We need a 1.5 kW AC servo motor for the machine builders our dealers look after: packaging lines, small gantries, vertical axes. Their amplifiers are 200 V, 9.6 A continuous and 28.8 A peak. They want 4.78 N m at 3000 rpm all day, in 40 °C air on a 300 mm aluminium plate, 14.3 N m in peaks and 5000 rpm at the top. These axes start and stop all the time, so keep the rotor's inertia under 3.5e-4 kg m², brake included. When power drops it has to hold at least 6 N m. The brake supply is 24 V DC, 1 A at most. Position must be absolute, 262,144 counts a turn, and the turn count must survive power-off. The amplifier gives 5 V, a 3.6 V battery line and an RS-485 pair.

It has to drop into existing machines: FF115 flange, 100 mm square, 95 h7 pilot 3 mm high, four 9 mm holes on 115 mm. The shaft is plain, 24 h6, 40 mm usable, with its tip 45 mm ahead of the face. Belts pull 640 N at the middle of that length, and there's up to 110 N of end push. Stay within 240 mm behind the face, 105 mm above the shaft axis and 7.5 kg. The dealers' cables end in MIL-DTL-5015 shell 20 plugs, insert 20-15 for power and 20-29 for the encoder. It must be IP67 with those fitted, the shaft passage excepted, but dealers must be able to add an oil seal there. They also want to swap the encoder without opening the rest of the motor.

Plan on 5,000 a year. We're motor makers with a winding cell and a small assembly bench, so no press work once the rotor is in the housing. The big tools should also serve longer and shorter motors later.

# The design

Stations are millimetres behind the mounting face.

**What the brief loads**

With bearings centred at stations 16 and 162.6, the 640 N belt pull, 25 ahead of the face, puts 640 × 187.6/146.6 = 819 N on the front bearing and 179 N on the rear. The other hard cases are continuous heat, 5000 rpm (524 rad/s), and holding with no power.

**Torque without inertia**

1. *A long, slim rotor.* It is 46 across the magnets and 68 long. Rated torque then needs 4.78/(2π × 0.02375² × 0.068) = 20 kPa of shear in the air gap. A 60 × 40 rotor has the same D²L, but its inertia is (60/46)² = 1.7 times higher. Core and magnets as a solid cylinder come to about 2.3e-4 kg m², so the short rotor reaches 3.9e-4 and fails before the brake is added.

2. *Twelve teeth, eight poles, one coil to a tooth.* The end turns stand only 8 out of the core. Overlapping coils typically stand out about 20, and the extra 24 would use up the 240 length.

3. *Winding.* Each coil has 100 turns of 0.6 wire, with four coils in parallel per phase. At 9.6 A that is 2.4/0.283 = 8.5 A/mm². The estimated constant of 0.55 N m/A gives 0.55/3 × 524 × √3 = 166 V between lines at 5000 rpm, below the 200 V supply.

4. *Two offset rotor packs.* Twelve slots and eight poles cog 24 times a turn, every 15°. Offsetting the packs by half of that, 7.5°, sets one against the other. The keyway lies 3.75° off a pole, so turning one pack over gives the offset with a single sheet.

5. *Magnets glued and banded.* At 5000 rpm each 11.5 g magnet pulls 0.0115 × 0.021 × 524² = 66 N, or 0.14 MPa on its glue. Glass tape backs this up and leaves 0.5 of air.

**A frame for heat and for other lengths**

6. *Extruded 6063 housing between two cast end shields.* A cast housing with 1° of draft over 153 would need up to 2.7 a side bored away, and its die would fix the length. An extrusion is simply sawn longer or shorter.

7. *Stator shrunk in.* The pack is 90.15 ±0.05 in a 90 JS6 bore, so interference is at least 0.089. If the frame warms by 79 °C, to 99 °C, the aluminium outgrows the steel by 11e-6 × 90 × 79 = 0.078. The 0.011 left gives about 0.8 MPa from the 4.5 wall, which holds roughly 70 N m at a friction of 0.1, against a 14.3 peak.

8. *Winding cast in filled epoxy.* It carries the end turns' heat to the wall and parts the phases.

**Bearings set by what must pass**

9. *Front: 6206.* An added oil seal needs a land, here 28, ahead of the bearing. The bearing goes on over that land, so its bore is 30. At 819 N and a 19.5 kN rating, its life is (19,500/819)³ million turns, or 75,000 h at 3000 rpm. It is held both ways, between flange and retainer plate, and takes the end push.

10. *Rear: 6003.* Its 35 outside passes through the brake's 36 bore, so bracket and brake slide on together by hand. It floats against a wave washer, because the aluminium frame grows more than the shaft.

**Holding without power**

11. *Spring-applied brake with two friction faces.* Nine springs of 54 N clamp the disc. At the lining's lowest friction it holds 484 × 2 × 0.029 × 0.25 = 7.0 N m. A single face would need 6/(0.25 × 0.029) = 830 N, more than the 650 N the coil is estimated to pull.

12. *Brake ahead of the rear bearing.* Behind it, lining dust would share a room with the encoder's optics. Here the bearing's contact seals lie between them.

**Reading 0.4 µm**

13. *An encoder on its own bearings.* One count at the 17 track radius is 2π × 17/262,144 = 0.41 µm. With the disc on the motor shaft and the sensor on the bracket, 10 µm of shaft movement would read as about 25 counts. Instead, disc and sensor share a small frame with two preloaded 6801 bearings. The unit sits on a 1:10 taper, and a thin steel flexure stops the frame turning.

14. *Turn counting.* A ring magnet on the encoder hub is there for the battery-fed board to count turns. The magnetic sensor that reads it, like the board's other chips, isn't in the model yet.

**Leads and water**

15. *Plugs for phases, brake and encoder.* The phase leads plug into a socket behind the coils, reached through a window under the pedestal. The brake has its own plug under a small lead cover. Leads lie in loops, so each receptacle can be lifted out.

16. *Seals.* Three 1.5 O-rings lie at the end joints, flat gaskets under everything on top, and a bonded seal under each retainer screw. A serrated washer earths the pedestal through its gasket.

**How the pieces are made**

- Flange, bracket, encoder cover, pedestal, lead cover and encoder frame: die-cast A380, machined only at working faces. They need draft and 0.5 of stock.
- Housing: 6063-T6 extrusion, bored in one chucking, so its bore steps down 91, 90, 89 from the front.
- Stator and rotor sheets: 0.5 M400-50A from progressive dies, pegged into packs. Other lengths take more or fewer sheets.
- Shaft: C45, turned and ground.
- Slot liners: die-cut polyester film. End insulators: moulded PBT.
- Brake: turned steel body, blanked and ground plates, pressed phenolic disc, sintered hub.
- Bought: bearings, magnets, brake coil, code disc, sensors, receptacles, plugs, warning label and screws.

**Order of assembly and service**

1. Line, insulate and wind the core; solder on the connection board.
2. Shrink the hot housing onto it and pour the resin.
3. Build the rotor with both bearings, brake hub and front flange; guide it into the stator and screw the flange down.
4. Bolt the brake to the rear bracket. Slide them on, turning the shaft until the square hub drops into the disc.
5. Connect the leads; fit pedestal, power receptacle and lead cover; stick on the warning label.
6. Draw the calibrated encoder onto its taper, measure its angle to the magnets, and close the cover.

To change the encoder, lift out its receptacle, draw back the cover, pull the plug, and take out two flexure screws and the centre bolt. An M6 screw then jacks the unit off.

**Check against the brief**

- 4.78 N m continuous: 8.9 A of the 9.6 available, with 0.14 N m of drag, if the constant holds. Current and heat to be tested; the estimate is 160 W lost, winding at 115 °C and case at 99 °C.
- 14.3 N m peak: 26 A of 28.8 if the constant holds; to be tested.
- 5000 rpm: to be tested.
- Inertia under 3.5e-4 kg m²: estimated 3.2e-4; to be tested.
- Holding 6 N m: met, 7.0 at a friction of 0.25. Clean release is to be tested.
- Brake supply: met, 18 W/24 V = 0.75 A.
- 262,144 absolute counts, turn count kept: missed so far. Disc, optical sensor and magnet are provided, but the board's circuit has to be worked out: reading the disc to 18 bits, counting turns on the battery, and answering over the RS-485 pair. Accuracy and battery hold are then to be tested.
- Flange, shaft and cable plugs: met, with 100 square, a 95 × 3 pilot, four 9 holes on 115, a plain 24 shaft 40 usable and 45 out, and inserts 20-15 and 20-29. The pilot is cast with its stock right out to the 95 rim and machined to 3 all over; a rim left 0.5 lower would save about 2 g, but stand only 2.5 high where it centres the motor.
- Shaft loads: met on bearing rating, and on bending: 9 MPa in the snap-ring groove is far below C45's fatigue strength, even with the notch; grease life in this heat is to be tested.
- 240 behind the face: met, 216.5. 105 above the axis: met, 94.5. 7.5 kg: met, 6.8.
- IP67: to be tested.
- Later oil seal: met for size, with a 40 × 7 seat and a ground 28 land. At 5000 rpm its 7.3 m/s calls for a hardened land, which must still be specified.
- Encoder swap: met mechanically, but the new unit's angle to the magnets must be measured and stored, which also awaits the board's circuit.
- No press after the rotor is in: met; the rear bearing slides into its bracket and a bolt draws the encoder on.
- Tools for other lengths: met by the extrusion and both lamination dies.
- 5,000 a year: the processes above suit it, but whether the winding cell and bench keep up isn't shown; their cycle times have to be worked out.

Still open is an encoder board near 100 °C that needs 125 °C parts. The optical sensor has no such rating yet; one must be found, or the encoder kept cooler. Two other weak spots remain:

- The case is too hot to touch at full load. It carries a hot-surface warning on top, ahead of the pedestal, and its manual must call for an open guard on the machine wherever hands can reach it, and the dealers must be asked whether existing machines can take one; the heat test must also be run with such a guard.
- There is no temperature sensor in the winding, so overload protection rests with the amplifier, which can't feel poor cooling. The encoder board therefore carries a temperature sensor, which is to raise an alarm over the RS-485 pair. That alarm is part of the circuit still to be worked out; its trip point, and whether the amplifiers stop on it, have to be tested before release.



design.py (build123d, millimetres) builds the pieces and their assembly, and ends with product, the parts list, where each made piece names the folder of its shop programs. Its other words: bodies: what moves as one, the first standing still; joins: how the copies of a body hold; joints: a tree, each at 0 in the pose drawn; after: joints that move first; stops: copies that meet at the end of a range; springs: their two ends; cables: drawn only; order: each copy with the way it comes from, and how far; show: about six seconds of the product at work; stands: false if it is held, hung or bolted down; mounted: what a wall, door or bench holds; in_place: wound, tied or threaded where it sits; yearly: how many are made in a year; spec: the ratings, loads, sizes and flows of such a product; drives: what moves each axis; tolerances: datums, sizes and fits that matter, by piece. Part 1 of 3:

FILE: design.py
"""AC servo motor, 1.5 kW at 3000 rpm, 100 mm flange, with holding brake and absolute encoder.

Round pieces are built along their own Z with Y up. A "station" is a distance behind the mounting face.
"""
from math import copysign, cos, pi, radians, sin, tan

from build123d import *


# ---- general
STOCK = 0.5  # machining stock on die castings
DRAFT, CORE_DRAFT = 1, 2.5
LEAD_IN = 0.5
SLIP = 0.05  # play of a spigot, taken off the shaft
PRESS, SHRINK, SHRINK_BAND = 0.04, 0.15, 0.05  # the housing must still grip the smallest stator when it is hot
TAP_DRILL = {3: 2.5, 4: 3.3, 5: 4.2, 6: 5}
CLEAR = {3: 3.4, 4: 4.5, 5: 5.5}
CORD, SEAL_STEP, SEAL_DEPTH = 1.5, 1.2, 2.2  # O-rings lie in a step at the mouth of a bore
SPIGOT_L, COVER_SPIGOT_L = 7, 4.5  # each end shield is centred over 3.6 behind its O-ring
GASKET_T, GASKET_SET = 1, 0.8  # as cut, and as squeezed

# ---- front flange: IEC 60072 flange FF115, pilot 95 h7, four holes of 9 on 115
FLANGE, FLANGE_R, FLANGE_T = 100, 9, 12
AXIS_HEIGHT = FLANGE / 2
PILOT_D, PILOT_H = 95, 3
BOLT_PCD, BOLT_D, BOLT_SEAT, BOLT_SEAT_D = 115, 9, 10, 17  # each ear is faced whole, for an M8 washer ISO 7089
CORNER_T, EAR_T, EAR_R, EAR_WEB = 6.5, 11, 8.6, 6
CHANNEL, CHANNEL_R = 32, 8  # the walls of the four corner channels, from the axis
TIE_PCD, TIE_ANGLE, TIE_BORE, TIE_SINK = 105, 32.5, 9.5, 5.5
RETAINER_PCD, RETAINER_BORE, RETAINER_SINK = 73, 9, 7
SEAL_WASHER, SEAL_PAD_R = (4.1, 7, 1), 7.5  # a bonded seal lies under each retainer screw
POCKET_IN, POCKET_OUT, POCKET_RIB, POCKET_FLOOR, POCKET_BOSS = 24.5, 35.5, 9, 2, 6.5
OIL_SEAT_D, OIL_SEAT_DEPTH, SHAFT_HOLE = 40, 7, 31  # seat for an oil seal 28 x 40 x 7, left empty
FRONT_BEARING, FRONT_BEARING_AT = (30, 62, 16), 8  # 6206
FRONT_BOSS_D, FRONT_RELIEF_D, FRONT_RELIEF_AT = 69, 57, 6
FRONT_CORE_IN, FRONT_CORE_OUT, FRONT_CORE_FLOOR, FRONT_POST_R, RIB_T = 35, 44, 3.5, 4.2, 2.5
LIGHTEN_LAND, LIGHTEN_FROM, LIGHTEN_DEPTH, CORE_PIN, CORE_PIN_AT, CORE_PIN_ANGLE = 1.2, 47.8, 9, 3, 49.2, 18
RETAINER_AT = FRONT_BEARING_AT + FRONT_BEARING[2]
FRONT_BOSS_END = RETAINER_AT - 0.15  # the retainer bears on the outer ring, even on one at its least width
RETAINER_T, RETAINER_D, RETAINER_ID, LOBE_R = 4, 70, 54, 5.5

# ---- housing
HOUSING_AF, HOUSING_L, BODY_D = 99.6, 153, 99
HOUSING_END = FLANGE_T + HOUSING_L
TOP = HOUSING_AF / 2
TOP_FLAT, WIDE_RIB, SIDE_RIB = 39, 22, (11.5, 17)
FLUTE_AT, FLUTE_W, FLUTE_DEPTH, WALL_FLUTE_AT = 26.75, 3.5, 0.6, 44.25
REEDS, REED_FROM, REED_PITCH, REED_R, REED_DEPTH = 5, 41, 1.6, 0.6, 0.35
EDGE_R = 0.6
FRONT_BORE, STATOR_D, REAR_BORE, RAW_BORE = 91, 90, 89, 87.5
TIE_THREAD, TIE_DRILL = 13.5, 16
TOP_THREAD, TOP_DRILL = 5, 5.8
POWER_WINDOW, POWER_WINDOW_AT = (20, 17), 118  # over the stator's socket
BRAKE_WINDOW, BRAKE_WINDOW_AT, WINDOW_R = (28, 12), 138, 3.5  # over the brake's leads, and open to the other window
EARTH_AT, BOND_AT = (107.5, 12.2), (140, -10.5)
LABEL_R, LABEL_T, LABEL_AT = 17, 0.2, 42  # hot-surface warning, on the top flat ahead of the pedestal
SPRING_WASHER = {3: (3.1, 6.2, 0.8), 4: (4.1, 7.6, 0.9)}  # DIN 127 B

# ---- receptacles: MIL-DTL-5015 box mount MS3102, shell 20, thread 1 1/4-18 UNEF
SHELL_D, SHELL_PITCH, SHELL_BORE, SHELL_H, SHELL_TURNS = 31.75, 25.4 / 18, 27.4, 19, 11
SHELL_FLANGE, SHELL_FLANGE_T, SHELL_HOLES = 38, 2.5, 29.4
SHELL_BACK_D, SHELL_BACK_L, SHELL_SEAT_D = 25.4, 9.5, 26.5
INSERT_TOP, PIN_TOP, CUP_L = 4, 16, 4
POWER_AT, POWER_TOP, ENCODER_AT, ENCODER_TOP = 101.5, 94.5, 197, 87.5
POWER_FOOT, ENCODER_FOOT = POWER_TOP - SHELL_H - SHELL_FLANGE_T, ENCODER_TOP - SHELL_H - SHELL_FLANGE_T
POWER_PIN_D, POWER_PIN_R, SIGNAL_PIN_D, SIGNAL_PIN_R = 2.4, 7.1, 1.6, (4.4, 9.6)  # inserts 20-15 and 20-29

# ---- pedestal and lead cover
DECK = TOP + GASKET_SET
PEDESTAL_H = POWER_FOOT - GASKET_SET - DECK
PEDESTAL_W, PEDESTAL_NOSE, PEDESTAL_TAIL, NOSE_R, TAIL_R, NOSE_H = 39, 29.5, 19.5, 7.5, 4.8, 11
WALL, BOSS_R = 2.5, 3.8
TRAY_H, TRAY_NECK, TRAY_SLOT, TRAY_SLOT_AT = 2.5, 31, (26, 12), 139  # the pedestal's foot runs on under the lead cover
LID_DECK = DECK + TRAY_H + GASKET_SET
LID, LID_R, LID_H, LID_HOLES, LID_SEAT, LID_NOTCH_R, LID_AT = 35.5, 4.25, 7.1, 27, 3.6, 4.5, 140
GASKET_WEB, GASKET_HOLE = 3.1, 3.2

# ---- rear bracket, from the housing's end
BRACKET_T, BRACKET_L, RING_D, REGISTER_D = 4, 14, 87, 80
EDGE_RIBS, EDGE_RIB_PITCH, EDGE_RIB = 7, 7.5, (3.5, 2.2, 1)
LUG_AT, LUG_R, LUG_T, LUG_BORE, LUG_SINK = 31, 4.6, 7, 6, 3.2
LUG_THREAD, LUG_DRILL = 7.5, 9.5
REAR_BEARING, REAR_BEARING_AT, WAVE_H, WAVE_RING = (17, 35, 10), 157.6, 1.5, (29, 34)  # 6003: the brake passes over it
REAR_BOSS_D, WEB_T, PLATFORM, CENTRE_HOLE = 43, 3.5, 7, 26
BRAKE_PILOT_D, BRAKE_PILOT_L, BRAKE_THREAD, BRAKE_DRILL, POST_R = 40, 1.5, 8.2, 9.5, 4.5
FRAME_SCREWS, FRAME_THREAD, FRAME_DRILL = 51, 6.5, 8.5
COVER_AT = HOUSING_END + BRACKET_L

# ---- encoder cover, from the bracket's end
COVER_L, COVER_RING_T, CUP_D, CUP_END = 37.5, 3.5, 74.5, 33
FINS, FIN_ROOT, FIN_TIP, KEEL_AT, KEEL_W = (-23.5, -16.5, -9.5, 0, 9.5, 16.5, 23.5), 3.4, 2.2, -33.5, 51
TOWER_W, TOWER_L, TOWER_R, FLARE_R = 37.4, 36.5, 4, 7
TOWER_TOP = ENCODER_FOOT - GASKET_SET
TOWER_ROOM, TOWER_BOSS_R, TOWER_THREAD, TOWER_DRILL = 27.6, 3.2, 8, 10

# ---- stator: 12 teeth, needle wound over film liners and cast in resin
STACK_END, SHEETS, SHEET_T = 107, 136, 0.5
STACK_L = SHEETS * SHEET_T
STACK_AT = STACK_END - STACK_L
TEETH, STATOR_BORE, TOOTH_W, SHOE_AT, YOKE_AT, SLOT_MOUTH = 12, 47.5, 6.6, 25.3, 40, 3.4
TOOTH_ANGLE, JIG_GROOVE_R = 180 / TEETH, 1
LOCK_D, LOCK_H, STATOR_LOCK_PCD, ROTOR_LOCK_PCD = 1.5, 0.2, 82, 34  # half-sheared pegs lock each sheet into the next, in the die
LINER_T, LINER_R, LINER_OUT, NEEDLE_LANE = 0.2, 0.3, 2.8, 2.4  # the liner stands out of both ends: 3 of creepage to the core
CAP_BORE, CAP_D, CROWN_R, CHEEK_W, CAP_CORE = 48, 87, 1.2, 10, (15.5, 3.4, 1.8)
# Four coils in parallel make a phase: 0.26 ohm, 8.5 A/mm2 at 9.6 A, 0.55 N m an ampere. Copper fills 49 % of a coil's 57 mm2.
# The rated point loses about 160 W (copper 100, iron 38, brake 15, rotor and bearings 7): at 40 C, on a 300 mm plate, the case reaches 99 C and the winding 115 C.
TURNS, WIRE_D, END_BUILD = 100, 0.6, 4
COIL_H = LINER_OUT + CROWN_R + END_BUILD
PIN_SEAT, POST_W, POST_TO, POST_H = 6.5, 6, 42.8, 9.5
COIL_PIN_D, COIL_PIN_AT, COIL_PIN_DEPTH, COIL_PIN_L, COIL_PIN_HOLE = 1, (41.1, 5.2), 3.5, 9, 1.3  # a knurl grips in the insulator until solder and resin hold it
RING_BOARD_D, RING_BOARD_ID, BOARD_T, RESIN_COVER = 87, 52, 1.6, 2.2
RING_BOARD_AT = STACK_END + POST_H
PHASE_PAD_R, PHASE_PITCH, PHASE_PIN, PHASE_HOLE = 31, 5, 1.8, 2
PHASE_SOCKET, PHASE_SOCKET_R = (16, 10, 6.7), 29.5  # across, outward, off the board; its mouth faces the housing's window
PHASE_PLUG, PHASE_PLUG_R, PHASE_PLUG_OFF = (14, 9.5, 3.6), 32, 2.3

# ---- rotor: 8 poles on two packs; the key lies off a pole by half the skew, and the front pack is turned over
POLES, SKEW, CORE_AF, CORE_BORE, CORE_KEY, CORE_KEY_SEAT = 8, 7.5, 38, 28, 4, 1.5
MAGNET_W, MAGNET_T, MAGNET_EDGE, MAGNET_GLUE, WRAP_T = 14.4, 3.95, 1.55, 0.05, 0.25
MAGNET_L = STACK_L / 2 - 0.5  # each row lies against its balance plate, short of the step between the packs
NIB_W, NIB_H, CORE_HOLE, CORE_HOLE_PCD = 1.2, 0.7, 2.5, 33
ROTOR_D = CORE_AF + 2 * (MAGNET_T + MAGNET_GLUE)
BALANCE_T, BALANCE_D, BALANCE_RELIEF_D, BALANCE_RELIEF = 4, 45, 36.4, 0.4  # the relief clears a pack's last pegs

# ---- holding brake: 484 N on two faces of mean radius 29 hold 7 N m at a friction of 0.25, and 9.8 at the lining's 0.35; the coil pulls 650 N
BRAKE_D, BRAKE_BORE, BRAKE_L, BRAKE_SEAT_AT, BRAKE_PCD = 85, 36, 18, 157, 76
COIL_IN, COIL_OUT, COIL_DEPTH, COIL_SINK = 48, 67, 14, 0.5
AIR_GAP, ARMATURE_T, DISC_T, DISC_D, PLATE_T, PLATE_BORE = 0.15, 4, 4, 68, 3, 54
POLE_AT = BRAKE_SEAT_AT - BRAKE_L
ARMATURE_AT = POLE_AT - AIR_GAP - ARMATURE_T
DISC_AT = ARMATURE_AT - DISC_T
PLATE_AT = DISC_AT - PLATE_T
COLLAR_D, COLLAR_BORE, COLLAR_L, COLLAR_PLAY = 6, 3.2, POLE_AT - DISC_AT, 0.2
SPRINGS, SPRING_D, SPRING_WIRE, SPRING_COILS, SPRING_FREE, SPRING_POCKET, SPRING_DEPTH = 9, 5.5, 1, 8, 17, 5.8, 13
FACING = 0.25  # stock on the friction faces, which are ground or turned to set the air gap
SPRING_ANGLE, COLLAR_ANGLE, MOUNT_ANGLE = 110, 135, 165  # the leads leave at the top
HEAD_NOTCH, LEAD_SLOT, LEAD_SLOT_DEPTH, COLLAR_THREAD, COLLAR_DRILL = 8, 5, 4, 7.5, 9.5
HUB_AF, HUB_D, HUB_BORE, HUB_L, HUB_AT, HUB_LEAD_IN = 36, 45, 20, 12, 122, 0.8
DISC_BOSS_D, DISC_BOSS_H, DISC_PLAY, DISC_LEAD_IN = 52, 4, 0.2, 0.8  # the boss reaches through the plate, and gives the hub 5.5 of flank
KEY, KEY_L, KEY_SEAT, KEY_WAY = 6, 10, 3.5, 2.8  # DIN 6885 A 6 x 6
BRAKE_PLUG, BRAKE_PLUG_AT, BRAKE_PLUG_UP, BRAKE_WAYS = (6.4, 4, 6.5), 138, 53, (-1, 1)  # two-way wire-to-wire plug

# ---- shaft: output end 24 h6, centre hole DIN 332 A3.15; the ground land runs through the whole oil seal's seat
SHAFT_D, SHAFT_OUT, SHAFT_USABLE, SEAL_LAND_D, JOURNAL_AT = 24, 45, 40, 28, 4.5
CENTRE_D, CENTRE_CONE, CENTRE_DEPTH = 3.15, 6.7, 7
COLLAR_RING_D, NECK_D, SHAFT_END, EDGE = 36, 25, 181, 0.3
TAPER_D, TAPER = 9, 1 / 10  # the encoder's seat, measured at its hub's mouth
FRONT_CLIP, REAR_CLIP = (28.6, 1.5, 3.5), (19, 1.2, 2.6)  # DIN 471 groove, thickness, height
TIGHT, END_THREAD, END_DRILL = 0.01, 10, 13

# ---- encoder: a unit on its own two bearings, which rides on the shaft's taper; a flexure keeps it from turning
FLEXURE_AT, FLEXURE_T, FLEXURE_W, FLEXURE_EYE_R = HOUSING_END + PLATFORM, 0.3, 3, 3.5
FRAME_AT, ENCODER_BOARD_AT = FLEXURE_AT + FLEXURE_T, 192
FRAME_H = ENCODER_BOARD_AT - FRAME_AT
FRAME_D, FRAME_WALL, FRAME_FOOT, FRAME_BAND, FRAME_BOSS_D = 63, 2, 1, 7, 27
CODE_BEARING, CODE_BEARING_GAP, FRAME_BORE = (12, 21, 5), 2, 19  # 6801
CODE_SEAT_PLAY = 0.02  # room for the glue that holds the outer rings
FRAME_BOSS_H = FRAME_FOOT + 2 * CODE_BEARING[2] + CODE_BEARING_GAP
BOARD_POST_R, BOARD_ANGLES, DOWEL_ANGLES, BOARD_THREAD, BOARD_DRILL = 3.2, (90, 210, 330), (30, 270), 7.5, 8.8
DOWEL_D, DOWEL_L, DOWEL_OUT, DOWEL_REAM, DOWEL_DRILL, DOWEL_DRILL_DEPTH = 2, 6, 2, 4.5, 1.8, 5.5
ENCODER_BOARD_D, BOARD_HOLE, DOWEL_HOLE = 60, 3.2, 2.05
CODE_HUB_AT, CODE_SHOULDER_D, CODE_TABLE_D, CODE_TABLE_T, CODE_WEB, CODE_BOLT_BORE, JACK = 172.5, 14, 24, 2, 3.5, 7.5, 6  # an M6 screw in the web draws the unit off
CODE_DISC_AT, CODE_DISC_D, CODE_DISC_BORE, CODE_DISC_T, CODE_DISC_PLAY = 188, 40, 14, 1, 0.3  # the play is room to centre its track before the glue sets
COUNT_MAGNET = (8, 13, 1.2)
TRACK_R, ARRAY, ARRAY_T = 17, 8, 1.5
HEAT_SENSOR, HEAT_SENSOR_AT = (3, 1.5, 1.1), (-16, -9)  # on the board's back, near a post that brings the frame's heat
BOLT_ACCESS, SCREW_ACCESS = 7.6, 6.6
SOCKET, SOCKET_AT, SOCKET_FLOOR, SOCKET_PITCH = (17.9, 4.5, 6), 17, 1.5, 2  # seven-way header, 2 mm pitch
HEADER_PIN, HEADER_HOLE, HEADER_TAIL, HEADER_TOP, CAVITY = 0.5, 0.75, 3, 5, 1.4

UP = (Align.CENTER, Align.CENTER, Align.MIN)
DOWN = (Align.CENTER, Align.CENTER, Align.MAX)


def polar(r, angle):
    return r * cos(radians(angle)), r * sin(radians(angle))


def circle_of(pcd, count, first):
    return [polar(pcd / 2, first + 360 * k / count) for k in range(count)]


def turned(point, angle):
    return tuple(Vector(point).rotate(Axis.Z, angle))[:2]


def square_of(side, x=0):
    return [(x + a * side / 2, b * side / 2) for a, b in ((1, 1), (-1, 1), (-1, -1), (1, -1))]


def lean(depth, angle=DRAFT):
    return depth * tan(radians(angle))


BOLTS = circle_of(BOLT_PCD, 4, 45)
TIES = circle_of(TIE_PCD, 4, TIE_ANGLE)
RETAINER_SCREWS = circle_of(RETAINER_PCD, 3, 90)
MOUNTS = circle_of(BRAKE_PCD, 3, MOUNT_ANGLE)
COLLARS = circle_of(BRAKE_PCD, 3, COLLAR_ANGLE)
SPRING_SEATS = circle_of(BRAKE_PCD, SPRINGS, SPRING_ANGLE)
LUGS = square_of(2 * LUG_AT)
FRAME_HOLES = circle_of(FRAME_SCREWS, 2, 0)
FRAME_FEET = circle_of(FRAME_SCREWS, 2, 90)
BOARD_POSTS, DOWELS = ([polar(FRAME_SCREWS / 2, angle) for angle in angles] for angles in (BOARD_ANGLES, DOWEL_ANGLES))
TOP_SCREWS = square_of(SHELL_HOLES, POWER_AT) + square_of(LID_HOLES, LID_AT)
POWER_PINS = [(0, 0)] + circle_of(2 * POWER_PIN_R, 6, 30)
SIGNAL_HOLES = circle_of(2 * SIGNAL_PIN_R[1], 12, 15) + circle_of(2 * SIGNAL_PIN_R[0], 5, 0)
SIGNAL_PINS = [SIGNAL_HOLES[k] for k in (3, 4, 5, 6, 9, 10, 14)]
ARRAY_AT = polar(TRACK_R, 270)
TOOTH_TURNS = [TOOTH_ANGLE + 360 * k / TEETH for k in range(TEETH)]
COIL_PADS = [[turned((COIL_PIN_AT[0], side * COIL_PIN_AT[1]), turn) for side in (-1, 1)] for turn in TOOTH_TURNS]
COIL_PINS = [pad for pads in COIL_PADS for pad in pads]
CORE_HOLES = circle_of(CORE_HOLE_PCD, POLES, SKEW / 2)
STATOR_LOCKS, ROTOR_LOCKS = circle_of(STATOR_LOCK_PCD, 6, 0), circle_of(ROTOR_LOCK_PCD, 4, SKEW / 2 + 180 / POLES)
MAGNET_TURNS = [side * SKEW / 2 + 360 * k / POLES for side in (-1, 1) for k in range(POLES)]
HEADER_WAYS = [SOCKET_PITCH * k for k in range(-3, 4)]
PHASE_PADS = [(side * PHASE_PITCH, PHASE_PAD_R) for side in (1, 0, -1)]


def half_section(points):
    """Radius and height of each corner, as a sketch to revolve about Z."""
    with BuildSketch(Plane.XZ) as section:
        Polygon(*points, align=None)
    return section.sketch


def tube_section(bore, outside, length, edge=0.0):
    """A ring on z = 0, with its four edges broken."""
    a, b, e = bore / 2, outside / 2, edge
    if not e:
        return half_section([(a, 0), (b, 0), (b, length), (a, length)])
    return half_section([(a + e, 0), (b - e, 0), (b, e), (b, length - e), (b - e, length), (a + e, length), (a, length - e), (a, e)])


def blind_hole(d, depth, drill=None, drill_depth=None):
    """A hole down from z = 0 that ends in the drill's point; if tapped, d is the thread and the tap drill goes deeper."""
    r, deep = (drill or d) / 2, drill_depth or depth
    step = [(d / 2, -depth), (r, -depth)] if drill else []
    with BuildPart() as hole:
        revolve(half_section([(0, 0), (d / 2, 0), *step, (r, -deep), (0, -deep - r * tan(radians(20)))]), Axis.Z)
    return hole.part


def tapped(size, thread, drill):
    return blind_hole(size, thread, TAP_DRILL[size], drill)


def interlocks(points, z, more=0.0):
    """The pegs that stand on a sheet's upper face, or the pits under them."""
    with BuildPart() as pegs:
        with Locations(*[(x, y, z) for x, y in points]):
            Cylinder((LOCK_D + more) / 2, LOCK_H, align=UP)
    return pegs.part


def channels(z):
    """The four corner channels that give a key room at the mounting bolts."""
    with BuildSketch(Plane.XY.offset(z)) as corners:
        with Locations(*square_of(2 * CHANNEL + 30)):
            RectangleRounded(30, 30, CHANNEL_R)
    return corners.sketch


def screw_corners(pitch, radius, z=0.0):
    """The four corners round a square of screws."""
    with BuildSketch(Plane.XY.offset(z)) as corners:
        with Locations(*square_of(pitch + 10)):
            RectangleRounded(10 + 2 * radius, 10 + 2 * radius, radius)
    return corners.sketch


def cross(side, pitch, boss, z=0.0, corner=1.2):
    """A square room, less the bosses of four screws."""
    with BuildSketch(Plane.XY.offset(z)) as room:
        Rectangle(side, side)
        add(screw_corners(pitch, boss), mode=Mode.SUBTRACT)
        fillet([v for v in room.vertices() if max(abs(v.X), abs(v.Y)) > side / 2 - 0.01], corner)
    return room.sketch


# ---------------------------------------------------------------- front flange
CAST_FACE, CAST_SEAT = -PILOT_H - STOCK, OIL_SEAT_DEPTH - PILOT_H - STOCK


def face_pockets():
    """A ring split by six ribs, every other one with a boss at a retainer screw."""
    with BuildSketch(Plane.XY.offset(CAST_FACE)) as ring:
        Circle(POCKET_OUT)
        Circle(POCKET_IN, mode=Mode.SUBTRACT)
        with PolarLocations(POCKET_OUT, 6, 30):
            Rectangle(POCKET_OUT, POCKET_RIB, mode=Mode.SUBTRACT)
        with Locations(*RETAINER_SCREWS):
            Circle(POCKET_BOSS, mode=Mode.SUBTRACT)
        fillet([v for v in ring.vertices() if min(abs(Vector(v).length - r) for r in (POCKET_IN, POCKET_OUT)) < 0.01], 1.4)
    return ring.sketch


def flange_front_cores():
    """The six pockets, the oil seal's seat and the screws' counterbores, as cast."""
    with BuildPart() as cores:
        extrude(face_pockets(), POCKET_FLOOR - CAST_FACE, taper=4)
        revolve(half_section([(0, CAST_FACE), (OIL_SEAT_D / 2 - 0.3, CAST_FACE), (OIL_SEAT_D / 2 - 0.7, CAST_SEAT), (0, CAST_SEAT)]), Axis.Z)
        for points, d, sink, face in ((RETAINER_SCREWS, RETAINER_BORE, RETAINER_SINK, CAST_FACE), (TIES, TIE_BORE, TIE_SINK, -STOCK)):
            with Locations(*[(x, y, face) for x, y in points]):
                Cone(d / 2 - 0.3, d / 2 - 0.6, sink, align=UP)
    return cores.part


def flange_rear_core(face):
    """A groove round the bearing's boss, crossed by six ribs, every other one with a post at a retainer screw."""
    depth = face - FRONT_CORE_FLOOR
    more = lean(depth, 1.6)
    with BuildPart() as core:
        revolve(half_section([(FRONT_CORE_IN, face), (FRONT_CORE_OUT, face), (FRONT_CORE_OUT - more, FRONT_CORE_FLOOR), (FRONT_CORE_IN + more, FRONT_CORE_FLOOR)]), Axis.Z)
        with BuildSketch(Plane.XY.offset(FRONT_CORE_FLOOR)):
            with PolarLocations(FRONT_CORE_OUT, 6, 30):
                Rectangle(FRONT_CORE_OUT / 2, RIB_T + 2 * more)
        extrude(amount=depth, taper=1.6, mode=Mode.SUBTRACT)
        with Locations(*[(x, y, face) for x, y in RETAINER_SCREWS]):
            Cone(FRONT_POST_R + more, FRONT_POST_R, depth, align=DOWN, mode=Mode.SUBTRACT)
        with Locations(*[(x, y, FRONT_CORE_FLOOR) for x, y in RETAINER_SCREWS]):  # pads behind the seals' seats
            Cone(SEAL_PAD_R + 0.2, SEAL_PAD_R, RETAINER_SINK - PILOT_H + 2 - FRONT_CORE_FLOOR, align=UP, mode=Mode.SUBTRACT)
    return core.part


def flange_corner_cores():
    """Pockets that keep the corners' walls even; the housing's ribs cover all but the four beside the bolts."""
    near, far, top = WIDE_RIB + LIGHTEN_LAND, CHANNEL - LIGHTEN_LAND, TOP - FLUTE_DEPTH - LIGHTEN_LAND
    with BuildPart() as cores:
        with BuildSketch(Plane.XY.offset(FLANGE_T + STOCK)) as pockets:
            with PolarLocations(0, 4):
                Polygon((far, top), (near, top), *[(x, (LIGHTEN_FROM ** 2 - x ** 2) ** 0.5) for x in (near, far)], align=None)
            fillet(pockets.vertices(), 1.2)
        extrude(amount=-LIGHTEN_DEPTH, taper=CORE_DRAFT)
        with BuildSketch(Plane.XY.offset(FLANGE_T + STOCK)):
            with PolarLocations(0, 4), Locations((TIES[0][0] + 1, near + CORE_PIN / 2)):
                SlotOverall(2 * CORE_PIN, CORE_PIN)
        extrude(amount=-TIE_SINK, taper=CORE_DRAFT)
        with PolarLocations(0, 4), Locations(*[(*polar(CORE_PIN_AT, angle), FLANGE_T + STOCK) for angle in (-CORE_PIN_ANGLE, CORE_PIN_ANGLE)], (*polar(CORE_PIN_AT + 1, 45), EAR_T)):
            Cone(CORE_PIN / 2 - 0.25, CORE_PIN / 2, LIGHTEN_DEPTH - 1, align=DOWN)
    return cores.part


def flange_casting():
    spigot_end, boss_end = FLANGE_T + SPIGOT_L + STOCK, FRONT_BOSS_END + STOCK
    bore = FRONT_BEARING[1] / 2 - STOCK
    with BuildPart() as casting:
        with BuildSketch(Plane.XY.offset(-STOCK)):
            RectangleRounded(FLANGE, FLANGE, FLANGE_R)
        extrude(amount=FLANGE_T + 2 * STOCK, taper=DRAFT)
        extrude(channels(CORNER_T), FLANGE_T, taper=-DRAFT, mode=Mode.SUBTRACT)
        with BuildSketch(Plane.XY.offset(CORNER_T)):  # bolt ears, webbed to the channel's walls
            with PolarLocations(0, 4):
                with Locations(BOLTS[0]):
                    Circle(EAR_R)
                    Polygon((0, 0), (0, EAR_WEB), (-10, EAR_WEB), (-10, -7), (-7, -10), (EAR_WEB, -10), (EAR_WEB, 0), align=None)
        extrude(amount=EAR_T - CORNER_T, taper=CORE_DRAFT)
        revolve(half_section([(0, CAST_FACE), (PILOT_D / 2 + 0.4, CAST_FACE), (PILOT_D / 2 + 0.5, -STOCK),
                              (FRONT_BORE / 2 + 0.6, FLANGE_T), (FRONT_BORE / 2 + 0.4, spigot_end), (FRONT_BOSS_D / 2, spigot_end),
                              (FRONT_BOSS_D / 2 - 0.3, boss_end), (0, boss_end)]), Axis.Z)
        add(flange_front_cores(), mode=Mode.SUBTRACT)
        add(flange_rear_core(spigot_end), mode=Mode.SUBTRACT)
        with Locations(*[(x, y, spigot_end) for x, y in RETAINER_SCREWS]):
            Cone(FRONT_POST_R - 0.1, FRONT_POST_R - 0.3, boss_end - spigot_end, align=UP)
        revolve(half_section([(0, CAST_SEAT), (SHAFT_HOLE / 2 - STOCK, CAST_SEAT), (SHAFT_HOLE / 2 - 0.4, FRONT_RELIEF_AT), (FRONT_RELIEF_D / 2 - 0.2, FRONT_RELIEF_AT),
                              (FRONT_RELIEF_D / 2, FRONT_BEARING_AT + STOCK), (bore - 0.3, FRONT_BEARING_AT + STOCK), (bore + 0.2, boss_end), (0, boss_end)]), Axis.Z, mode=Mode.SUBTRACT)
        for points, d, foot, top in ((BOLTS, BOLT_D, -STOCK, EAR_T), (TIES, CLEAR[5], TIE_SINK - STOCK, FLANGE_T + STOCK), (RETAINER_SCREWS, CLEAR[4], CAST_FACE + RETAINER_SINK, boss_end)):
            with Locations(*[(x, y, foot) for x, y in points]):
                Cone(d / 2 - 0.2 - lean(top - foot, 1.3), d / 2 - 0.2, top - foot, align=UP, mode=Mode.SUBTRACT)
        add(flange_corner_cores(), mode=Mode.SUBTRACT)
    return casting.part


def spigot(d, root, way, length=SPIGOT_L):
    """A turned spigot from its root to its end, with a lead-in for the O-ring."""
    r = (d - SLIP) / 2
    return [(r, root), (r, root + way * (length - 1)), (r - 0.5, root + way * length)]


FLANGE_SPIGOT = spigot(FRONT_BORE, FLANGE_T, 1)
FLANGE_PILOT = [(PILOT_D / 2 - 0.01, -PILOT_H), (PILOT_D / 2 - 0.01, 0)]
FLANGE_SEAT = [(FRONT_BEARING[1] / 2 + LEAD_IN, FRONT_BOSS_END), (FRONT_BEARING[1] / 2, FRONT_BOSS_END - LEAD_IN), (FRONT_BEARING[1] / 2, FRONT_BEARING_AT), (SHAFT_HOLE / 2, FRONT_BEARING_AT)]
FLANGE_MOUTH = [(OIL_SEAT_D / 2 + 0.3, -PILOT_H), (OIL_SEAT_D / 2, -PILOT_H + 0.3), (OIL_SEAT_D / 2, OIL_SEAT_DEPTH - PILOT_H), (SHAFT_HOLE / 2, OIL_SEAT_DEPTH - PILOT_H)]
FLANGE_BOSS_R = RETAINER_PCD / 2 + FRONT_POST_R + 0.3


def make_front_flange():
    with BuildPart() as flange:
        add(flange_casting())
        cut = [*FLANGE_PILOT, (FLANGE, 0), (FLANGE, FLANGE_T), *FLANGE_SPIGOT, (FLANGE_BOSS_R, FLANGE_T + SPIGOT_L), (FLANGE_BOSS_R, FRONT_BOSS_END), *FLANGE_SEAT, *FLANGE_MOUTH[::-1]]
        revolve(half_section(cut), Axis.Z, mode=Mode.INTERSECT)
        with Locations(*BOLTS):
            Cylinder(BOLT_D / 2, FLANGE_T, align=UP, mode=Mode.SUBTRACT)
            with Locations((0, 0, BOLT_SEAT)):
                Cylinder(BOLT_SEAT_D / 2, FLANGE_T, align=UP, mode=Mode.SUBTRACT)
        with Locations(Rot(180, 0, 0)):
            with Locations(*[(x, -y) for x, y in TIES]):
                CounterBoreHole(CLEAR[5] / 2, TIE_BORE / 2, TIE_SINK, FLANGE_T + 1)
            with Locations(*[(x, -y, PILOT_H) for x, y in RETAINER_SCREWS]):
                CounterBoreHole(CLEAR[4] / 2, RETAINER_BORE / 2, RETAINER_SINK, RETAINER_AT + PILOT_H)
    return flange.part


def retainer_outline():
    with BuildSketch() as outline:
        Circle(RETAINER_D / 2)
        with Locations(*RETAINER_SCREWS):
            Circle(LOBE_R)
        fillet([v for v in outline.vertices() if abs(Vector(v).length - RETAINER_D / 2) < 0.01 and abs(v.Y) > 1], 3)
    return outline.sketch


def make_bearing_retainer():
    with BuildPart() as retainer:
        extrude(retainer_outline(), RETAINER_T)
        Hole(RETAINER_ID / 2)
        with Locations(*RETAINER_SCREWS):
            Hole(4 / 2)
    return retainer.part


# ---------------------------------------------------------------- housing
def housing_profile():
    """The extruded section, without its bore."""
    with BuildSketch() as profile:
        Circle(BODY_D / 2)
        Rectangle(TOP_FLAT, HOUSING_AF)
        with GridLocations(0, sum(SIDE_RIB), 1, 2):
            Rectangle(HOUSING_AF, SIDE_RIB[1] - SIDE_RIB[0])
        with Locations(*square_of(TOP + WIDE_RIB)):
            Rectangle(TOP - WIDE_RIB, TOP - WIDE_RIB)
        add(channels(0), mode=Mode.SUBTRACT)
        with PolarLocations(0, 4):
            with Locations((TOP - FLUTE_DEPTH, FLUTE_AT), (TOP - FLUTE_DEPTH, -FLUTE_AT), (CHANNEL - FLUTE_DEPTH, WALL_FLUTE_AT)):
                Polygon((0, 0.4 - FLUTE_W / 2), (1.2, -0.4 - FLUTE_W / 2), (1.2, 0.4 + FLUTE_W / 2), (0, FLUTE_W / 2 - 0.4), align=None, mode=Mode.SUBTRACT)
        fillet([v for v in profile.vertices() if abs(max(abs(v.X), abs(v.Y)) - TOP) < 0.01 and min(abs(v.X), abs(v.Y)) < WIDE_RIB + 1
                or abs(min(abs(v.X), abs(v.Y)) - CHANNEL) + abs(max(abs(v.X), abs(v.Y)) - TOP) < 0.01], EDGE_R)
        fillet([v for v in profile.vertices() if abs(Vector(v).length - BODY_D / 2) < 0.001 and SIDE_RIB[1] - 0.1 < min(abs(v.X), abs(v.Y)) < WIDE_RIB + 0.1], EDGE_R)
        with PolarLocations(0, 4):  # reeds on the wall beside each tie screw
            with Locations(*[(REED_FROM + k * REED_PITCH, CHANNEL + REED_R - REED_DEPTH) for k in range(REEDS)]):
                Circle(REED_R, mode=Mode.SUBTRACT)
    return profile.sketch


def mouth(d, face, way):
    """The O-ring's step at the mouth of a bore, from the face inward."""
    r = d / 2
    return [(r + SEAL_STEP + 0.3, face), (r + SEAL_STEP, face + way * 0.3), (r + SEAL_STEP, face + way * SEAL_DEPTH), (r + 0.2, face + way * SEAL_DEPTH), (r, face + way * (SEAL_DEPTH + 0.2))]


HOUSING_BORE = [*mouth(FRONT_BORE, 0, 1), (FRONT_BORE / 2, STACK_AT - FLANGE_T - 1.5), (STATOR_D / 2, STACK_AT - FLANGE_T), (STATOR_D / 2, STACK_END - FLANGE_T), (REAR_BORE / 2, STACK_END - FLANGE_T)]
HOUSING_REAR = mouth(REAR_BORE, HOUSING_L, -1)


def housing_room():
    with BuildPart() as room:
        revolve(half_section([(0, 0), *HOUSING_BORE, *HOUSING_REAR[::-1], (0, HOUSING_L)]), Axis.Z)
    return room.part


def make_housing():
    with BuildPart() as housing:
        extrude(housing_profile(), HOUSING_L)
        add(housing_room(), mode=Mode.SUBTRACT)
        with Locations(*[Location((x, y, z), (turn, 0, 0)) for x, y in TIES for z, turn in ((0, 180), (HOUSING_L, 0))]):
            add(tapped(5, TIE_THREAD, TIE_DRILL), mode=Mode.SUBTRACT)
        deck = Plane((0, TOP, -FLANGE_T), x_dir=(0, 0, 1), z_dir=(0, 1, 0))
        with BuildSketch(deck):  # lead windows, and holes for the earth and bonding screws
            for size, at in ((POWER_WINDOW, POWER_WINDOW_AT), (BRAKE_WINDOW, BRAKE_WINDOW_AT)):
                with Locations((at, 0)):
                    RectangleRounded(*size, WINDOW_R)
            with Locations(EARTH_AT, BOND_AT):
                Circle(4 / 2)
        extrude(amount=-10, mode=Mode.SUBTRACT)
        with Locations(deck), Locations(*TOP_SCREWS):
            Cylinder(3 / 2, TOP_THREAD, align=DOWN, mode=Mode.SUBTRACT)
            Cylinder(TAP_DRILL[3] / 2, TOP_DRILL, align=DOWN, mode=Mode.SUBTRACT)
    return housing.part


# ---------------------------------------------------------------- rear bracket
BRAKE_SEAT = BRAKE_SEAT_AT - HOUSING_END
BRAKE_PILOT_END = BRAKE_SEAT - BRAKE_PILOT_L
WAVE_SEAT = REAR_BEARING_AT + REAR_BEARING[2] + WAVE_H - HOUSING_END


def lug_outline(z):
    """A screw lug at each diagonal of the ring."""
    with BuildSketch(Plane.XY.offset(z)) as lugs:
        with PolarLocations(Vector(LUGS[0]).length - 3, 4, 45):
            SlotCenterToCenter(6, 2 * LUG_R)
    return lugs.sketch


def bracket_casting():
    end, spigot_end, boss_end, pilot_end = BRACKET_L + STOCK, -SPIGOT_L - STOCK, BRAKE_SEAT - STOCK, BRAKE_PILOT_END - STOCK
    bore, register, spigot_r = REAR_BEARING[1] / 2 - STOCK, REGISTER_D / 2 - STOCK, REAR_BORE / 2 + STOCK
    with BuildPart() as casting:
        with BuildSketch(Plane.XY.offset(-STOCK)) as plate:
            Rectangle(HOUSING_AF, HOUSING_AF)
            add(channels(0), mode=Mode.SUBTRACT)
            fillet([v for v in plate.vertices() if max(abs(v.X), abs(v.Y)) > TOP - 0.01], EDGE_R + 0.2)
        extrude(amount=BRACKET_T + STOCK, taper=1.5)
        revolve(half_section([(0, -STOCK), (RING_D / 2 + 1.3, -STOCK), (RING_D / 2 + 1.3, BRACKET_T), (RING_D / 2 + 0.55, BRACKET_T + 0.3),
                              (RING_D / 2 + 0.25, BRACKET_T + 1), (RING_D / 2, end), (0, end)]), Axis.Z)
        extrude(lug_outline(BRACKET_T), end - BRACKET_T, taper=DRAFT)
        with BuildSketch(Plane.XY.offset(BRACKET_T)):  # a row of short ribs along each edge
            with PolarLocations(TOP - 0.2 - EDGE_RIB[0] / 2, 4), GridLocations(0, EDGE_RIB_PITCH, 1, EDGE_RIBS):
                RectangleRounded(*EDGE_RIB[:2], 0.6)
        extrude(amount=EDGE_RIB[2], taper=10)
        # everything within the ring and the spigot
        revolve(half_section([(0, end), (register + 0.2, end), (register - 0.3, WEB_T + 1), (register - 1.3, WEB_T), (REAR_BOSS_D / 2 + 0.8, WEB_T),
                              (REAR_BOSS_D / 2, PLATFORM + STOCK), (0, PLATFORM + STOCK)]), Axis.Z, mode=Mode.SUBTRACT)
        revolve(half_section([(spigot_r + 0.1, -STOCK), (spigot_r - 0.1, spigot_end), (spigot_r - 3.3, spigot_end), (spigot_r - 3.7, -STOCK)]), Axis.Z)
        revolve(half_section([(0, -STOCK), (REAR_BOSS_D / 2 + 1.5, -STOCK), (REAR_BOSS_D / 2 + 0.5, -1.5), (REAR_BOSS_D / 2, boss_end),
                              (BRAKE_PILOT_D / 2 + STOCK, boss_end), (BRAKE_PILOT_D / 2 + 0.4, pilot_end), (0, pilot_end)]), Axis.Z)
        with Locations(*[(x, y, -STOCK) for x, y in MOUNTS]):
            Cone(POST_R - 0.2, POST_R + 0.3, -BRAKE_SEAT, align=DOWN)
        with BuildSketch(Plane.XY.offset(-STOCK)):
            with PolarLocations((REAR_BOSS_D + REAR_BORE) / 4 - 2, 6, MOUNT_ANGLE):
                Rectangle((REAR_BORE - REAR_BOSS_D) / 2 - 1, RIB_T)
        extrude(amount=-3.5, taper=CORE_DRAFT)
        with Locations(*[(x, y, -STOCK) for x, y in FRAME_HOLES]):
            Cone(BOSS_R + 0.4, BOSS_R, PLATFORM + 2 * STOCK, align=UP)
            Cone(BOSS_R, BOSS_R + 0.2, 3.5, align=DOWN)
        with Locations(*[(x, y, boss_end) for x, y in MOUNTS]):  # cored, so that the brake's threads lie in sound metal
            Cone(CORE_PIN / 2, CORE_PIN / 2 - 0.25, BRAKE_THREAD - 1, align=UP, mode=Mode.SUBTRACT)
        revolve(half_section([(0, pilot_end), (bore + 0.2, pilot_end), (bore - 0.3, WAVE_SEAT - STOCK), (CENTRE_HOLE / 2 - 0.4, WAVE_SEAT - STOCK),
                              (CENTRE_HOLE / 2 - 0.7, PLATFORM + STOCK), (0, PLATFORM + STOCK)]), Axis.Z, mode=Mode.SUBTRACT)
    return casting.part


BRACKET_SPIGOT = spigot(REAR_BORE, 0, -1)
REAR_SEAT_R = REAR_BEARING[1] / 2 + 0.01  # H7: the outer ring slides
BRACKET_SEAT = [(REAR_SEAT_R + LEAD_IN, BRAKE_PILOT_END), (REAR_SEAT_R, BRAKE_PILOT_END + LEAD_IN), (REAR_SEAT_R, WAVE_SEAT), (CENTRE_HOLE / 2, WAVE_SEAT), (CENTRE_HOLE / 2, PLATFORM)]
BRAKE_PILOT_R = (BRAKE_PILOT_D - SLIP) / 2
BRACKET_PILOT = [(BRAKE_PILOT_R, BRAKE_SEAT), (BRAKE_PILOT_R, BRAKE_PILOT_END + EDGE), (BRAKE_PILOT_R - EDGE, BRAKE_PILOT_END)]
BRACKET_REGISTER = [*mouth(REGISTER_D, BRACKET_L, -1), (REGISTER_D / 2, PLATFORM)]
BRACKET_POST_R = BRAKE_PCD / 2 + POST_R + 0.3


def make_rear_bracket():
    with BuildPart() as bracket:
        add(bracket_casting())
        cut = [(FLANGE, BRACKET_L), (FLANGE, 0), *BRACKET_SPIGOT, (BRACKET_POST_R, -SPIGOT_L), (BRACKET_POST_R, BRAKE_SEAT), *BRACKET_PILOT, *BRACKET_SEAT, *BRACKET_REGISTER[::-1]]
        revolve(half_section(cut), Axis.Z, mode=Mode.INTERSECT)
        with Locations(*TIES):
            Hole(CLEAR[5] / 2)
        with Locations(*[(x, y, BRACKET_L) for x, y in LUGS]):
            add(tapped(3, LUG_THREAD, LUG_DRILL), mode=Mode.SUBTRACT)
        with Locations(*[(x, y, PLATFORM) for x, y in FRAME_HOLES]):
            add(tapped(3, FRAME_THREAD, FRAME_DRILL), mode=Mode.SUBTRACT)
        with Locations(*[Location((x, y, BRAKE_SEAT), (180, 0, 0)) for x, y in MOUNTS]):
            add(tapped(4, BRAKE_THREAD, BRAKE_DRILL), mode=Mode.SUBTRACT)
    return bracket.part


# ---------------------------------------------------------------- encoder cover
TOWER_AT = ENCODER_AT - COVER_AT
TOWER_PLANE = Plane((0, TOWER_TOP, TOWER_AT), x_dir=(0, 0, 1), z_dir=(0, 1, 0))
COVER_SPIGOT = spigot(REGISTER_D, 0, -1, COVER_SPIGOT_L)


def cover_room():
    mouth_r, r, floor = REGISTER_D / 2 - 3, CUP_D / 2 - WALL, CUP_END - WALL
    with BuildPart() as room:
        revolve(half_section([(0, -COVER_SPIGOT_L - STOCK), (mouth_r, -COVER_SPIGOT_L - STOCK), (mouth_r - 0.3, -1), (r, 1), (r - 0.9, floor - 1.5), (r - 2.4, floor), (0, floor)]), Axis.Z)
    return room.part


def tower_room():
    with BuildPart() as room:
        rises = (28, FINS[-1] + 3 - TOWER_TOP)
        loft([TOWER_PLANE * cross(TOWER_ROOM + 2 * lean(rise), SHELL_HOLES, TOWER_BOSS_R - lean(rise), rise) for rise in rises], ruled=True)
    return room.part


def cover_casting():
    ring, cup, fin_r = COVER_RING_T, CUP_D / 2, RING_D / 2 - 0.1
    with BuildPart() as fins:
        with BuildSketch(Plane.YZ) as blades:
            with Locations(*[(y, ring) for y in FINS]):
                Polygon((-FIN_ROOT / 2, 0), (FIN_ROOT / 2, 0), (FIN_TIP / 2, COVER_L - ring), (-FIN_TIP / 2, COVER_L - ring), align=None)
            fillet(blades.vertices().group_by(Axis.Y)[-1], 0.8)
        extrude(amount=RING_D / 2, both=True)
        with BuildSketch(Plane.XY.offset(ring)):
            with Locations((0, KEEL_AT)):
                RectangleRounded(KEEL_W, FIN_ROOT, 1.2)
        extrude(amount=COVER_L - ring - 0.5, taper=DRAFT)
        with BuildSketch(Plane.XY.offset(ring)):  # fills the wedges between the lowest fin and the cup
            with Locations((0, KEEL_AT + 2.5)):
                Rectangle(KEEL_W - 3, 6)
        extrude(amount=CUP_END - ring - 1.5, taper=DRAFT)
        revolve(half_section([(0, ring), (fin_r, ring), (fin_r - 0.7, COVER_L - 1.5), (fin_r - 1.2, COVER_L - 0.5), (fin_r - 2.2, COVER_L), (0, COVER_L)]), Axis.Z, mode=Mode.INTERSECT)
    with BuildPart() as casting:
        revolve(half_section([(0, -COVER_SPIGOT_L - STOCK), (REGISTER_D / 2 + 0.4, -COVER_SPIGOT_L - STOCK), (REGISTER_D / 2 + 0.6, -STOCK), (RING_D / 2 - 0.1, -STOCK), (RING_D / 2, ring),
                              (cup + 0.8, ring), (cup, ring + 1), (cup - 0.6, CUP_END - 1.5), (cup - 1.1, CUP_END - 0.5), (cup - 2.1, CUP_END), (0, CUP_END)]), Axis.Z)
        extrude(lug_outline(ring), LUG_T - ring, taper=1.5)
        extrude(lug_outline(ring), -ring - STOCK, taper=1.5)
        add(fins.part)
        with BuildSketch(Plane.XY.offset(ring)) as flare:  # the tower's foot runs out into the cup
            Circle(cup + 0.3)
            with Locations((0, cup)):
                Rectangle(TOWER_W - 0.6, 30)
            fillet([v for v in flare.vertices() if 20 < v.Y < cup], FLARE_R)
            with Locations((0, FINS[-1])):
                Rectangle(RING_D, 14, align=(Align.CENTER, Align.MIN), mode=Mode.INTERSECT)
        extrude(amount=TOWER_L - ring - 0.6, taper=DRAFT)
        half, rear = TOWER_W / 2, TOWER_W / 2 - lean(TOWER_L)
        with BuildSketch(Plane.XZ.offset(-TOWER_TOP - 1)) as tower:
            Polygon((-half, -STOCK), (half, -STOCK), (half, ring), (rear, TOWER_L), (-rear, TOWER_L), (-half, ring), align=None)
            fillet(tower.vertices().group_by(Axis.Y)[-1], TOWER_R)
            fillet(tower.vertices().group_by(Axis.Y)[0], TOWER_R - 0.1)
        extrude(amount=TOWER_TOP + 1 - FINS[-1])
        for way in (1, -2):  # the stock on the tower's top has draft from the parting
            split(bisect_by=Plane((0, TOWER_TOP + 0.85, ring), z_dir=(0, 1, way * lean(1))), keep=Keep.BOTTOM)
        add(cover_room(), mode=Mode.SUBTRACT)
        add(tower_room(), mode=Mode.SUBTRACT)
    return casting.part


def make_encoder_cover():
    with BuildPart() as cover:
        add(cover_casting())
        revolve(half_section([(0, -COVER_SPIGOT_L), *COVER_SPIGOT[::-1], (FLANGE, 0), (FLANGE, COVER_L + 1), (0, COVER_L + 1)]), Axis.Z, mode=Mode.INTERSECT)
        split(bisect_by=TOWER_PLANE, keep=Keep.BOTTOM)
        with Locations(TOWER_PLANE), Locations(*square_of(SHELL_HOLES)):
            add(tapped(3, TOWER_THREAD, TOWER_DRILL), mode=Mode.SUBTRACT)
        with Locations(*[(x, y, LUG_T) for x, y in LUGS]):  # the screws' heads are sunk
            Cylinder(LUG_BORE / 2, LUG_SINK, align=DOWN, mode=Mode.SUBTRACT)
            Cylinder(CLEAR[3] / 2, LUG_T, align=DOWN, mode=Mode.SUBTRACT)
    return cover.part

# ---------------------------------------------------------------- pedestal, lead cover and their gaskets
TRAY_AT = LID_AT - POWER_AT
TRAY_SCREWS, BOND_HOLE = square_of(LID_HOLES, TRAY_AT), (BOND_AT[0] - POWER_AT, BOND_AT[1])


def tray_outline(neck, z=0.0):
    """The lead cover's square, and a neck that joins it to the pedestal."""
    start = PEDESTAL_TAIL - WALL + 0.8
    with BuildSketch(Plane.XY.offset(z)) as outline:
        with Locations((TRAY_AT, 0)):
            RectangleRounded(LID, LID, LID_R)
        with Locations((start, 0)):
            Rectangle(TRAY_AT - start, neck, align=(Align.MIN, Align.CENTER))
    return outline.sketch


def tray_slot():
    with BuildPart() as slot:
        with BuildSketch(Plane.XY.offset(TRAY_H)):
            with Locations((TRAY_SLOT_AT - POWER_AT, 0)):
                RectangleRounded(*TRAY_SLOT, WINDOW_R)
        extrude(amount=-TRAY_H - STOCK, taper=-3)
    return slot.part


def pedestal_outline(inset=0.0, z=0.0):
    with BuildSketch(Plane.XY.offset(z)) as outline:
        with Locations(((PEDESTAL_TAIL - PEDESTAL_NOSE) / 2, 0)):
            Rectangle(PEDESTAL_NOSE + PEDESTAL_TAIL - 2 * inset, PEDESTAL_W - 2 * inset)
        fillet(outline.vertices().group_by(Axis.X)[0], NOSE_R - inset)
        fillet(outline.vertices().group_by(Axis.X)[-1], TAIL_R - inset)
    return outline.sketch


def pedestal_hollow(wall, boss, z=0.0):
    """The room within the wall, round the four screw bosses"""
    with BuildSketch(Plane.XY.offset(z)) as hollow:
        add(pedestal_outline(wall))
        for x, y in square_of(SHELL_HOLES):
            with Locations((x + 5 * (x > 0), y + copysign(5, y))):
                if x > 0:
                    RectangleRounded(2 * boss + 10, 2 * boss + 10, boss, mode=Mode.SUBTRACT)
                else:
                    SlotCenterToCenter(10, 2 * boss, rotation=90, mode=Mode.SUBTRACT)
        fillet([v for v in hollow.vertices() if abs(v.Y) > PEDESTAL_W / 2 - wall - 0.01 and v.X > -SHELL_HOLES / 2 - boss - 0.1 or v.X > PEDESTAL_TAIL - wall - 0.01], 1.2)
    return hollow.sketch


def nose_slope(drop):
    """The plane of the sloping nose, lowered by drop."""
    run, rise = PEDESTAL_NOSE - SHELL_FLANGE / 2, PEDESTAL_H - NOSE_H
    return Plane((-PEDESTAL_NOSE, 0, NOSE_H - drop), x_dir=(run, 0, rise), z_dir=(-rise, 0, run))


def pedestal_room():
    with BuildPart() as room:
        more = lean(PEDESTAL_H, 1.6)
        loft([pedestal_hollow(WALL, BOSS_R, -STOCK), pedestal_hollow(WALL + more, BOSS_R + more, PEDESTAL_H - WALL)], ruled=True)
        split(bisect_by=nose_slope(1.4 * WALL), keep=Keep.BOTTOM)
        with Locations((0, 0, PEDESTAL_H + STOCK)):
            Cone(SHELL_SEAT_D / 2 + 0.2, SHELL_SEAT_D / 2, WALL + STOCK, align=DOWN)
    return room.part


def pedestal_casting():
    with BuildPart() as casting:
        extrude(pedestal_outline(z=-STOCK), PEDESTAL_H + 2 * STOCK, taper=DRAFT)
        split(bisect_by=nose_slope(0), keep=Keep.BOTTOM)
        slope = max(casting.faces(), key=lambda f: f.normal_at().dot(nose_slope(0).z_dir))
        fillet([e for e in slope.edges() if e.center().Z < PEDESTAL_H], 2)
        extrude(tray_outline(TRAY_NECK, -STOCK), TRAY_H + STOCK, taper=1.5)
        add([pedestal_room(), tray_slot()], mode=Mode.SUBTRACT)
    return casting.part


def make_pedestal():
    with BuildPart() as pedestal:
        add(pedestal_casting())
        Box(2 * FLANGE, FLANGE, PEDESTAL_H, align=UP, mode=Mode.INTERSECT)
        with Locations(*square_of(SHELL_HOLES), *TRAY_SCREWS):  # the screws of receptacle and lead cover pass through into the housing
            Hole(CLEAR[3] / 2)
        with Locations(BOND_HOLE):
            Hole(CLEAR[4] / 2)
    return pedestal.part


def lid_room():
    with BuildPart() as room:
        more = lean(LID_H, 3)
        loft([cross(LID - 2 * WALL, LID_HOLES, LID_NOTCH_R + 1.2, -STOCK), cross(LID - 2 * (WALL + more), LID_HOLES, LID_NOTCH_R + 1.2 + more, LID_H - 2)], ruled=True)
        fillet(room.faces().sort_by(Axis.Z)[-1].edges(), 0.8)
    return room.part


def lid_casting():
    with BuildPart() as casting:
        with BuildSketch(Plane.XY.offset(-STOCK)):
            RectangleRounded(LID, LID, LID_R)
        extrude(amount=LID_H + STOCK, taper=1.5)
        extrude(screw_corners(LID_HOLES, LID_NOTCH_R, LID_SEAT), LID_H, taper=-3, mode=Mode.SUBTRACT)
        fillet(casting.faces().sort_by(Axis.Z)[-1].edges(), 0.6)
        add(lid_room(), mode=Mode.SUBTRACT)
    return casting.part


def make_lead_cover():
    with BuildPart() as lid:
        add(lid_casting())
        split(bisect_by=Plane.XY)
        with Locations(*square_of(LID_HOLES)):
            Hole(CLEAR[3] / 2)
    return lid.part


GASKET_BOSS = GASKET_HOLE / 2 + GASKET_WEB


def make_pedestal_gasket():
    with BuildPart() as gasket:
        with BuildSketch():
            add([pedestal_outline(), tray_outline(LID)])
            add(pedestal_hollow(GASKET_WEB, GASKET_BOSS), mode=Mode.SUBTRACT)
            with Locations((TRAY_AT, 0)):
                add(cross(LID - 2 * GASKET_WEB, LID_HOLES, GASKET_BOSS, corner=1), mode=Mode.SUBTRACT)
            Rectangle(TRAY_AT, LID_HOLES - 2 * GASKET_BOSS, align=(Align.MIN, Align.CENTER), mode=Mode.SUBTRACT)
        extrude(amount=GASKET_T)
        with Locations(*square_of(SHELL_HOLES), *TRAY_SCREWS):
            Hole(GASKET_HOLE / 2)
    return gasket.part


def make_lead_cover_gasket():
    with BuildPart() as gasket:
        with BuildSketch():
            RectangleRounded(LID, LID, LID_R)
        extrude(amount=GASKET_T)
        extrude(cross(LID - 2 * GASKET_WEB, LID_HOLES, GASKET_BOSS, corner=1), GASKET_T, mode=Mode.SUBTRACT)
        with Locations(*square_of(LID_HOLES)):
            Hole(GASKET_HOLE / 2)
    return gasket.part


# ---------------------------------------------------------------- shaft and rotor
FRONT_JOURNAL, REAR_JOURNAL = FRONT_BEARING[0] + TIGHT, REAR_BEARING[0] + TIGHT
CORE_FROM, CORE_TO = STACK_AT - BALANCE_T, STACK_END + BALANCE_T
STUB_AT = REAR_BEARING_AT + REAR_BEARING[2] + 1
HUB_END = HUB_AT + HUB_L
SEAL_LAND = (LEAD_IN - PILOT_H, JOURNAL_AT - EDGE)
SHAFT_FRONT = [(SHAFT_D / 2 - LEAD_IN, -SHAFT_OUT), (SHAFT_D / 2, LEAD_IN - SHAFT_OUT), (SHAFT_D / 2, SHAFT_USABLE - SHAFT_OUT + 1), (SHAFT_D / 2 + 1, -PILOT_H),
               (SEAL_LAND_D / 2 - EDGE, -PILOT_H), *[(SEAL_LAND_D / 2, z) for z in SEAL_LAND], (FRONT_JOURNAL / 2 - EDGE, SEAL_LAND[1]),
               (FRONT_JOURNAL / 2, JOURNAL_AT), (FRONT_JOURNAL / 2, RETAINER_AT), (COLLAR_RING_D / 2 - EDGE, RETAINER_AT), (COLLAR_RING_D / 2, RETAINER_AT + EDGE)]


def taper_r(station):
    return (TAPER_D - TAPER * (station - CODE_HUB_AT)) / 2


def stepped(steps):
    """Corners of a shaft from its thin end: each step is a diameter, the station where it begins, and its lead-in."""
    corners = []
    for (d, at, edge), (_, to, _) in zip(steps, steps[1:]):
        corners += [(d / 2 - edge, at), (d / 2, at - edge), (d / 2, to)]
    return corners + [(steps[-1][0] / 2, steps[-1][1])]


SHAFT_TAPER = [(taper_r(station), station) for station in (SHAFT_END - EDGE, STUB_AT)]
# The rear bearing's shoulder is flat out to 19.6; a 6003 asks for 19.
SHAFT_REAR = [(SHAFT_TAPER[0][0] - EDGE, SHAFT_END), *SHAFT_TAPER, *stepped([(REAR_JOURNAL, STUB_AT, LEAD_IN), (HUB_BORE - 2 * TIGHT, REAR_BEARING_AT, 0.2), (NECK_D, HUB_AT, LEAD_IN),
                                                                            (CORE_BORE + PRESS, CORE_TO + 1, LEAD_IN), (COLLAR_RING_D, CORE_FROM, 0)])]
CORE_KEY_RUN = (STACK_AT - 1, CORE_TO + 2)
CLIP_GROOVES = [(FRONT_CLIP[0], FRONT_BEARING_AT - FRONT_CLIP[1] - 0.1, FRONT_BEARING_AT), (REAR_CLIP[0], HUB_END, HUB_END + REAR_CLIP[1] + 0.1)]
KEY_AT = HUB_AT + HUB_L / 2


def make_shaft():
    with BuildPart() as shaft:
        revolve(half_section([(0, -SHAFT_OUT), *SHAFT_FRONT, *SHAFT_REAR[::-1], (0, SHAFT_END)]), Axis.Z)
        for d, start, end in CLIP_GROOVES:
            revolve(half_section([(d / 2, start), (d, start), (d, end), (d / 2, end)]), Axis.Z, mode=Mode.SUBTRACT)
        with Locations(Location((0, 0, -SHAFT_OUT), (180, 0, 0))):
            add(blind_hole(CENTRE_D, CENTRE_DEPTH), mode=Mode.SUBTRACT)
            Cone(0, CENTRE_CONE / 2, CENTRE_CONE / 2 / tan(radians(30)), align=DOWN, mode=Mode.SUBTRACT)
        with Locations((0, 0, SHAFT_END)):  # the encoder's centre bolt
            add(tapped(4, END_THREAD, END_DRILL), mode=Mode.SUBTRACT)
            Cone(0, 2.5, 2.5 / tan(radians(30)), align=DOWN, mode=Mode.SUBTRACT)
        with BuildSketch(Plane.XZ.offset(KEY_SEAT - HUB_BORE / 2)):
            with Locations((0, KEY_AT)):
                SlotOverall(KEY_L, KEY, rotation=90)
        extrude(amount=-KEY, mode=Mode.SUBTRACT)
        with BuildSketch(Plane.XZ.offset(CORE_KEY_SEAT - CORE_BORE / 2)):  # clocks the rotor's packs
            with Locations((0, sum(CORE_KEY_RUN) / 2)):
                SlotCenterToCenter(CORE_KEY_RUN[1] - CORE_KEY_RUN[0], CORE_KEY, rotation=90)
        extrude(amount=-CORE_KEY, mode=Mode.SUBTRACT)
    return shaft.part
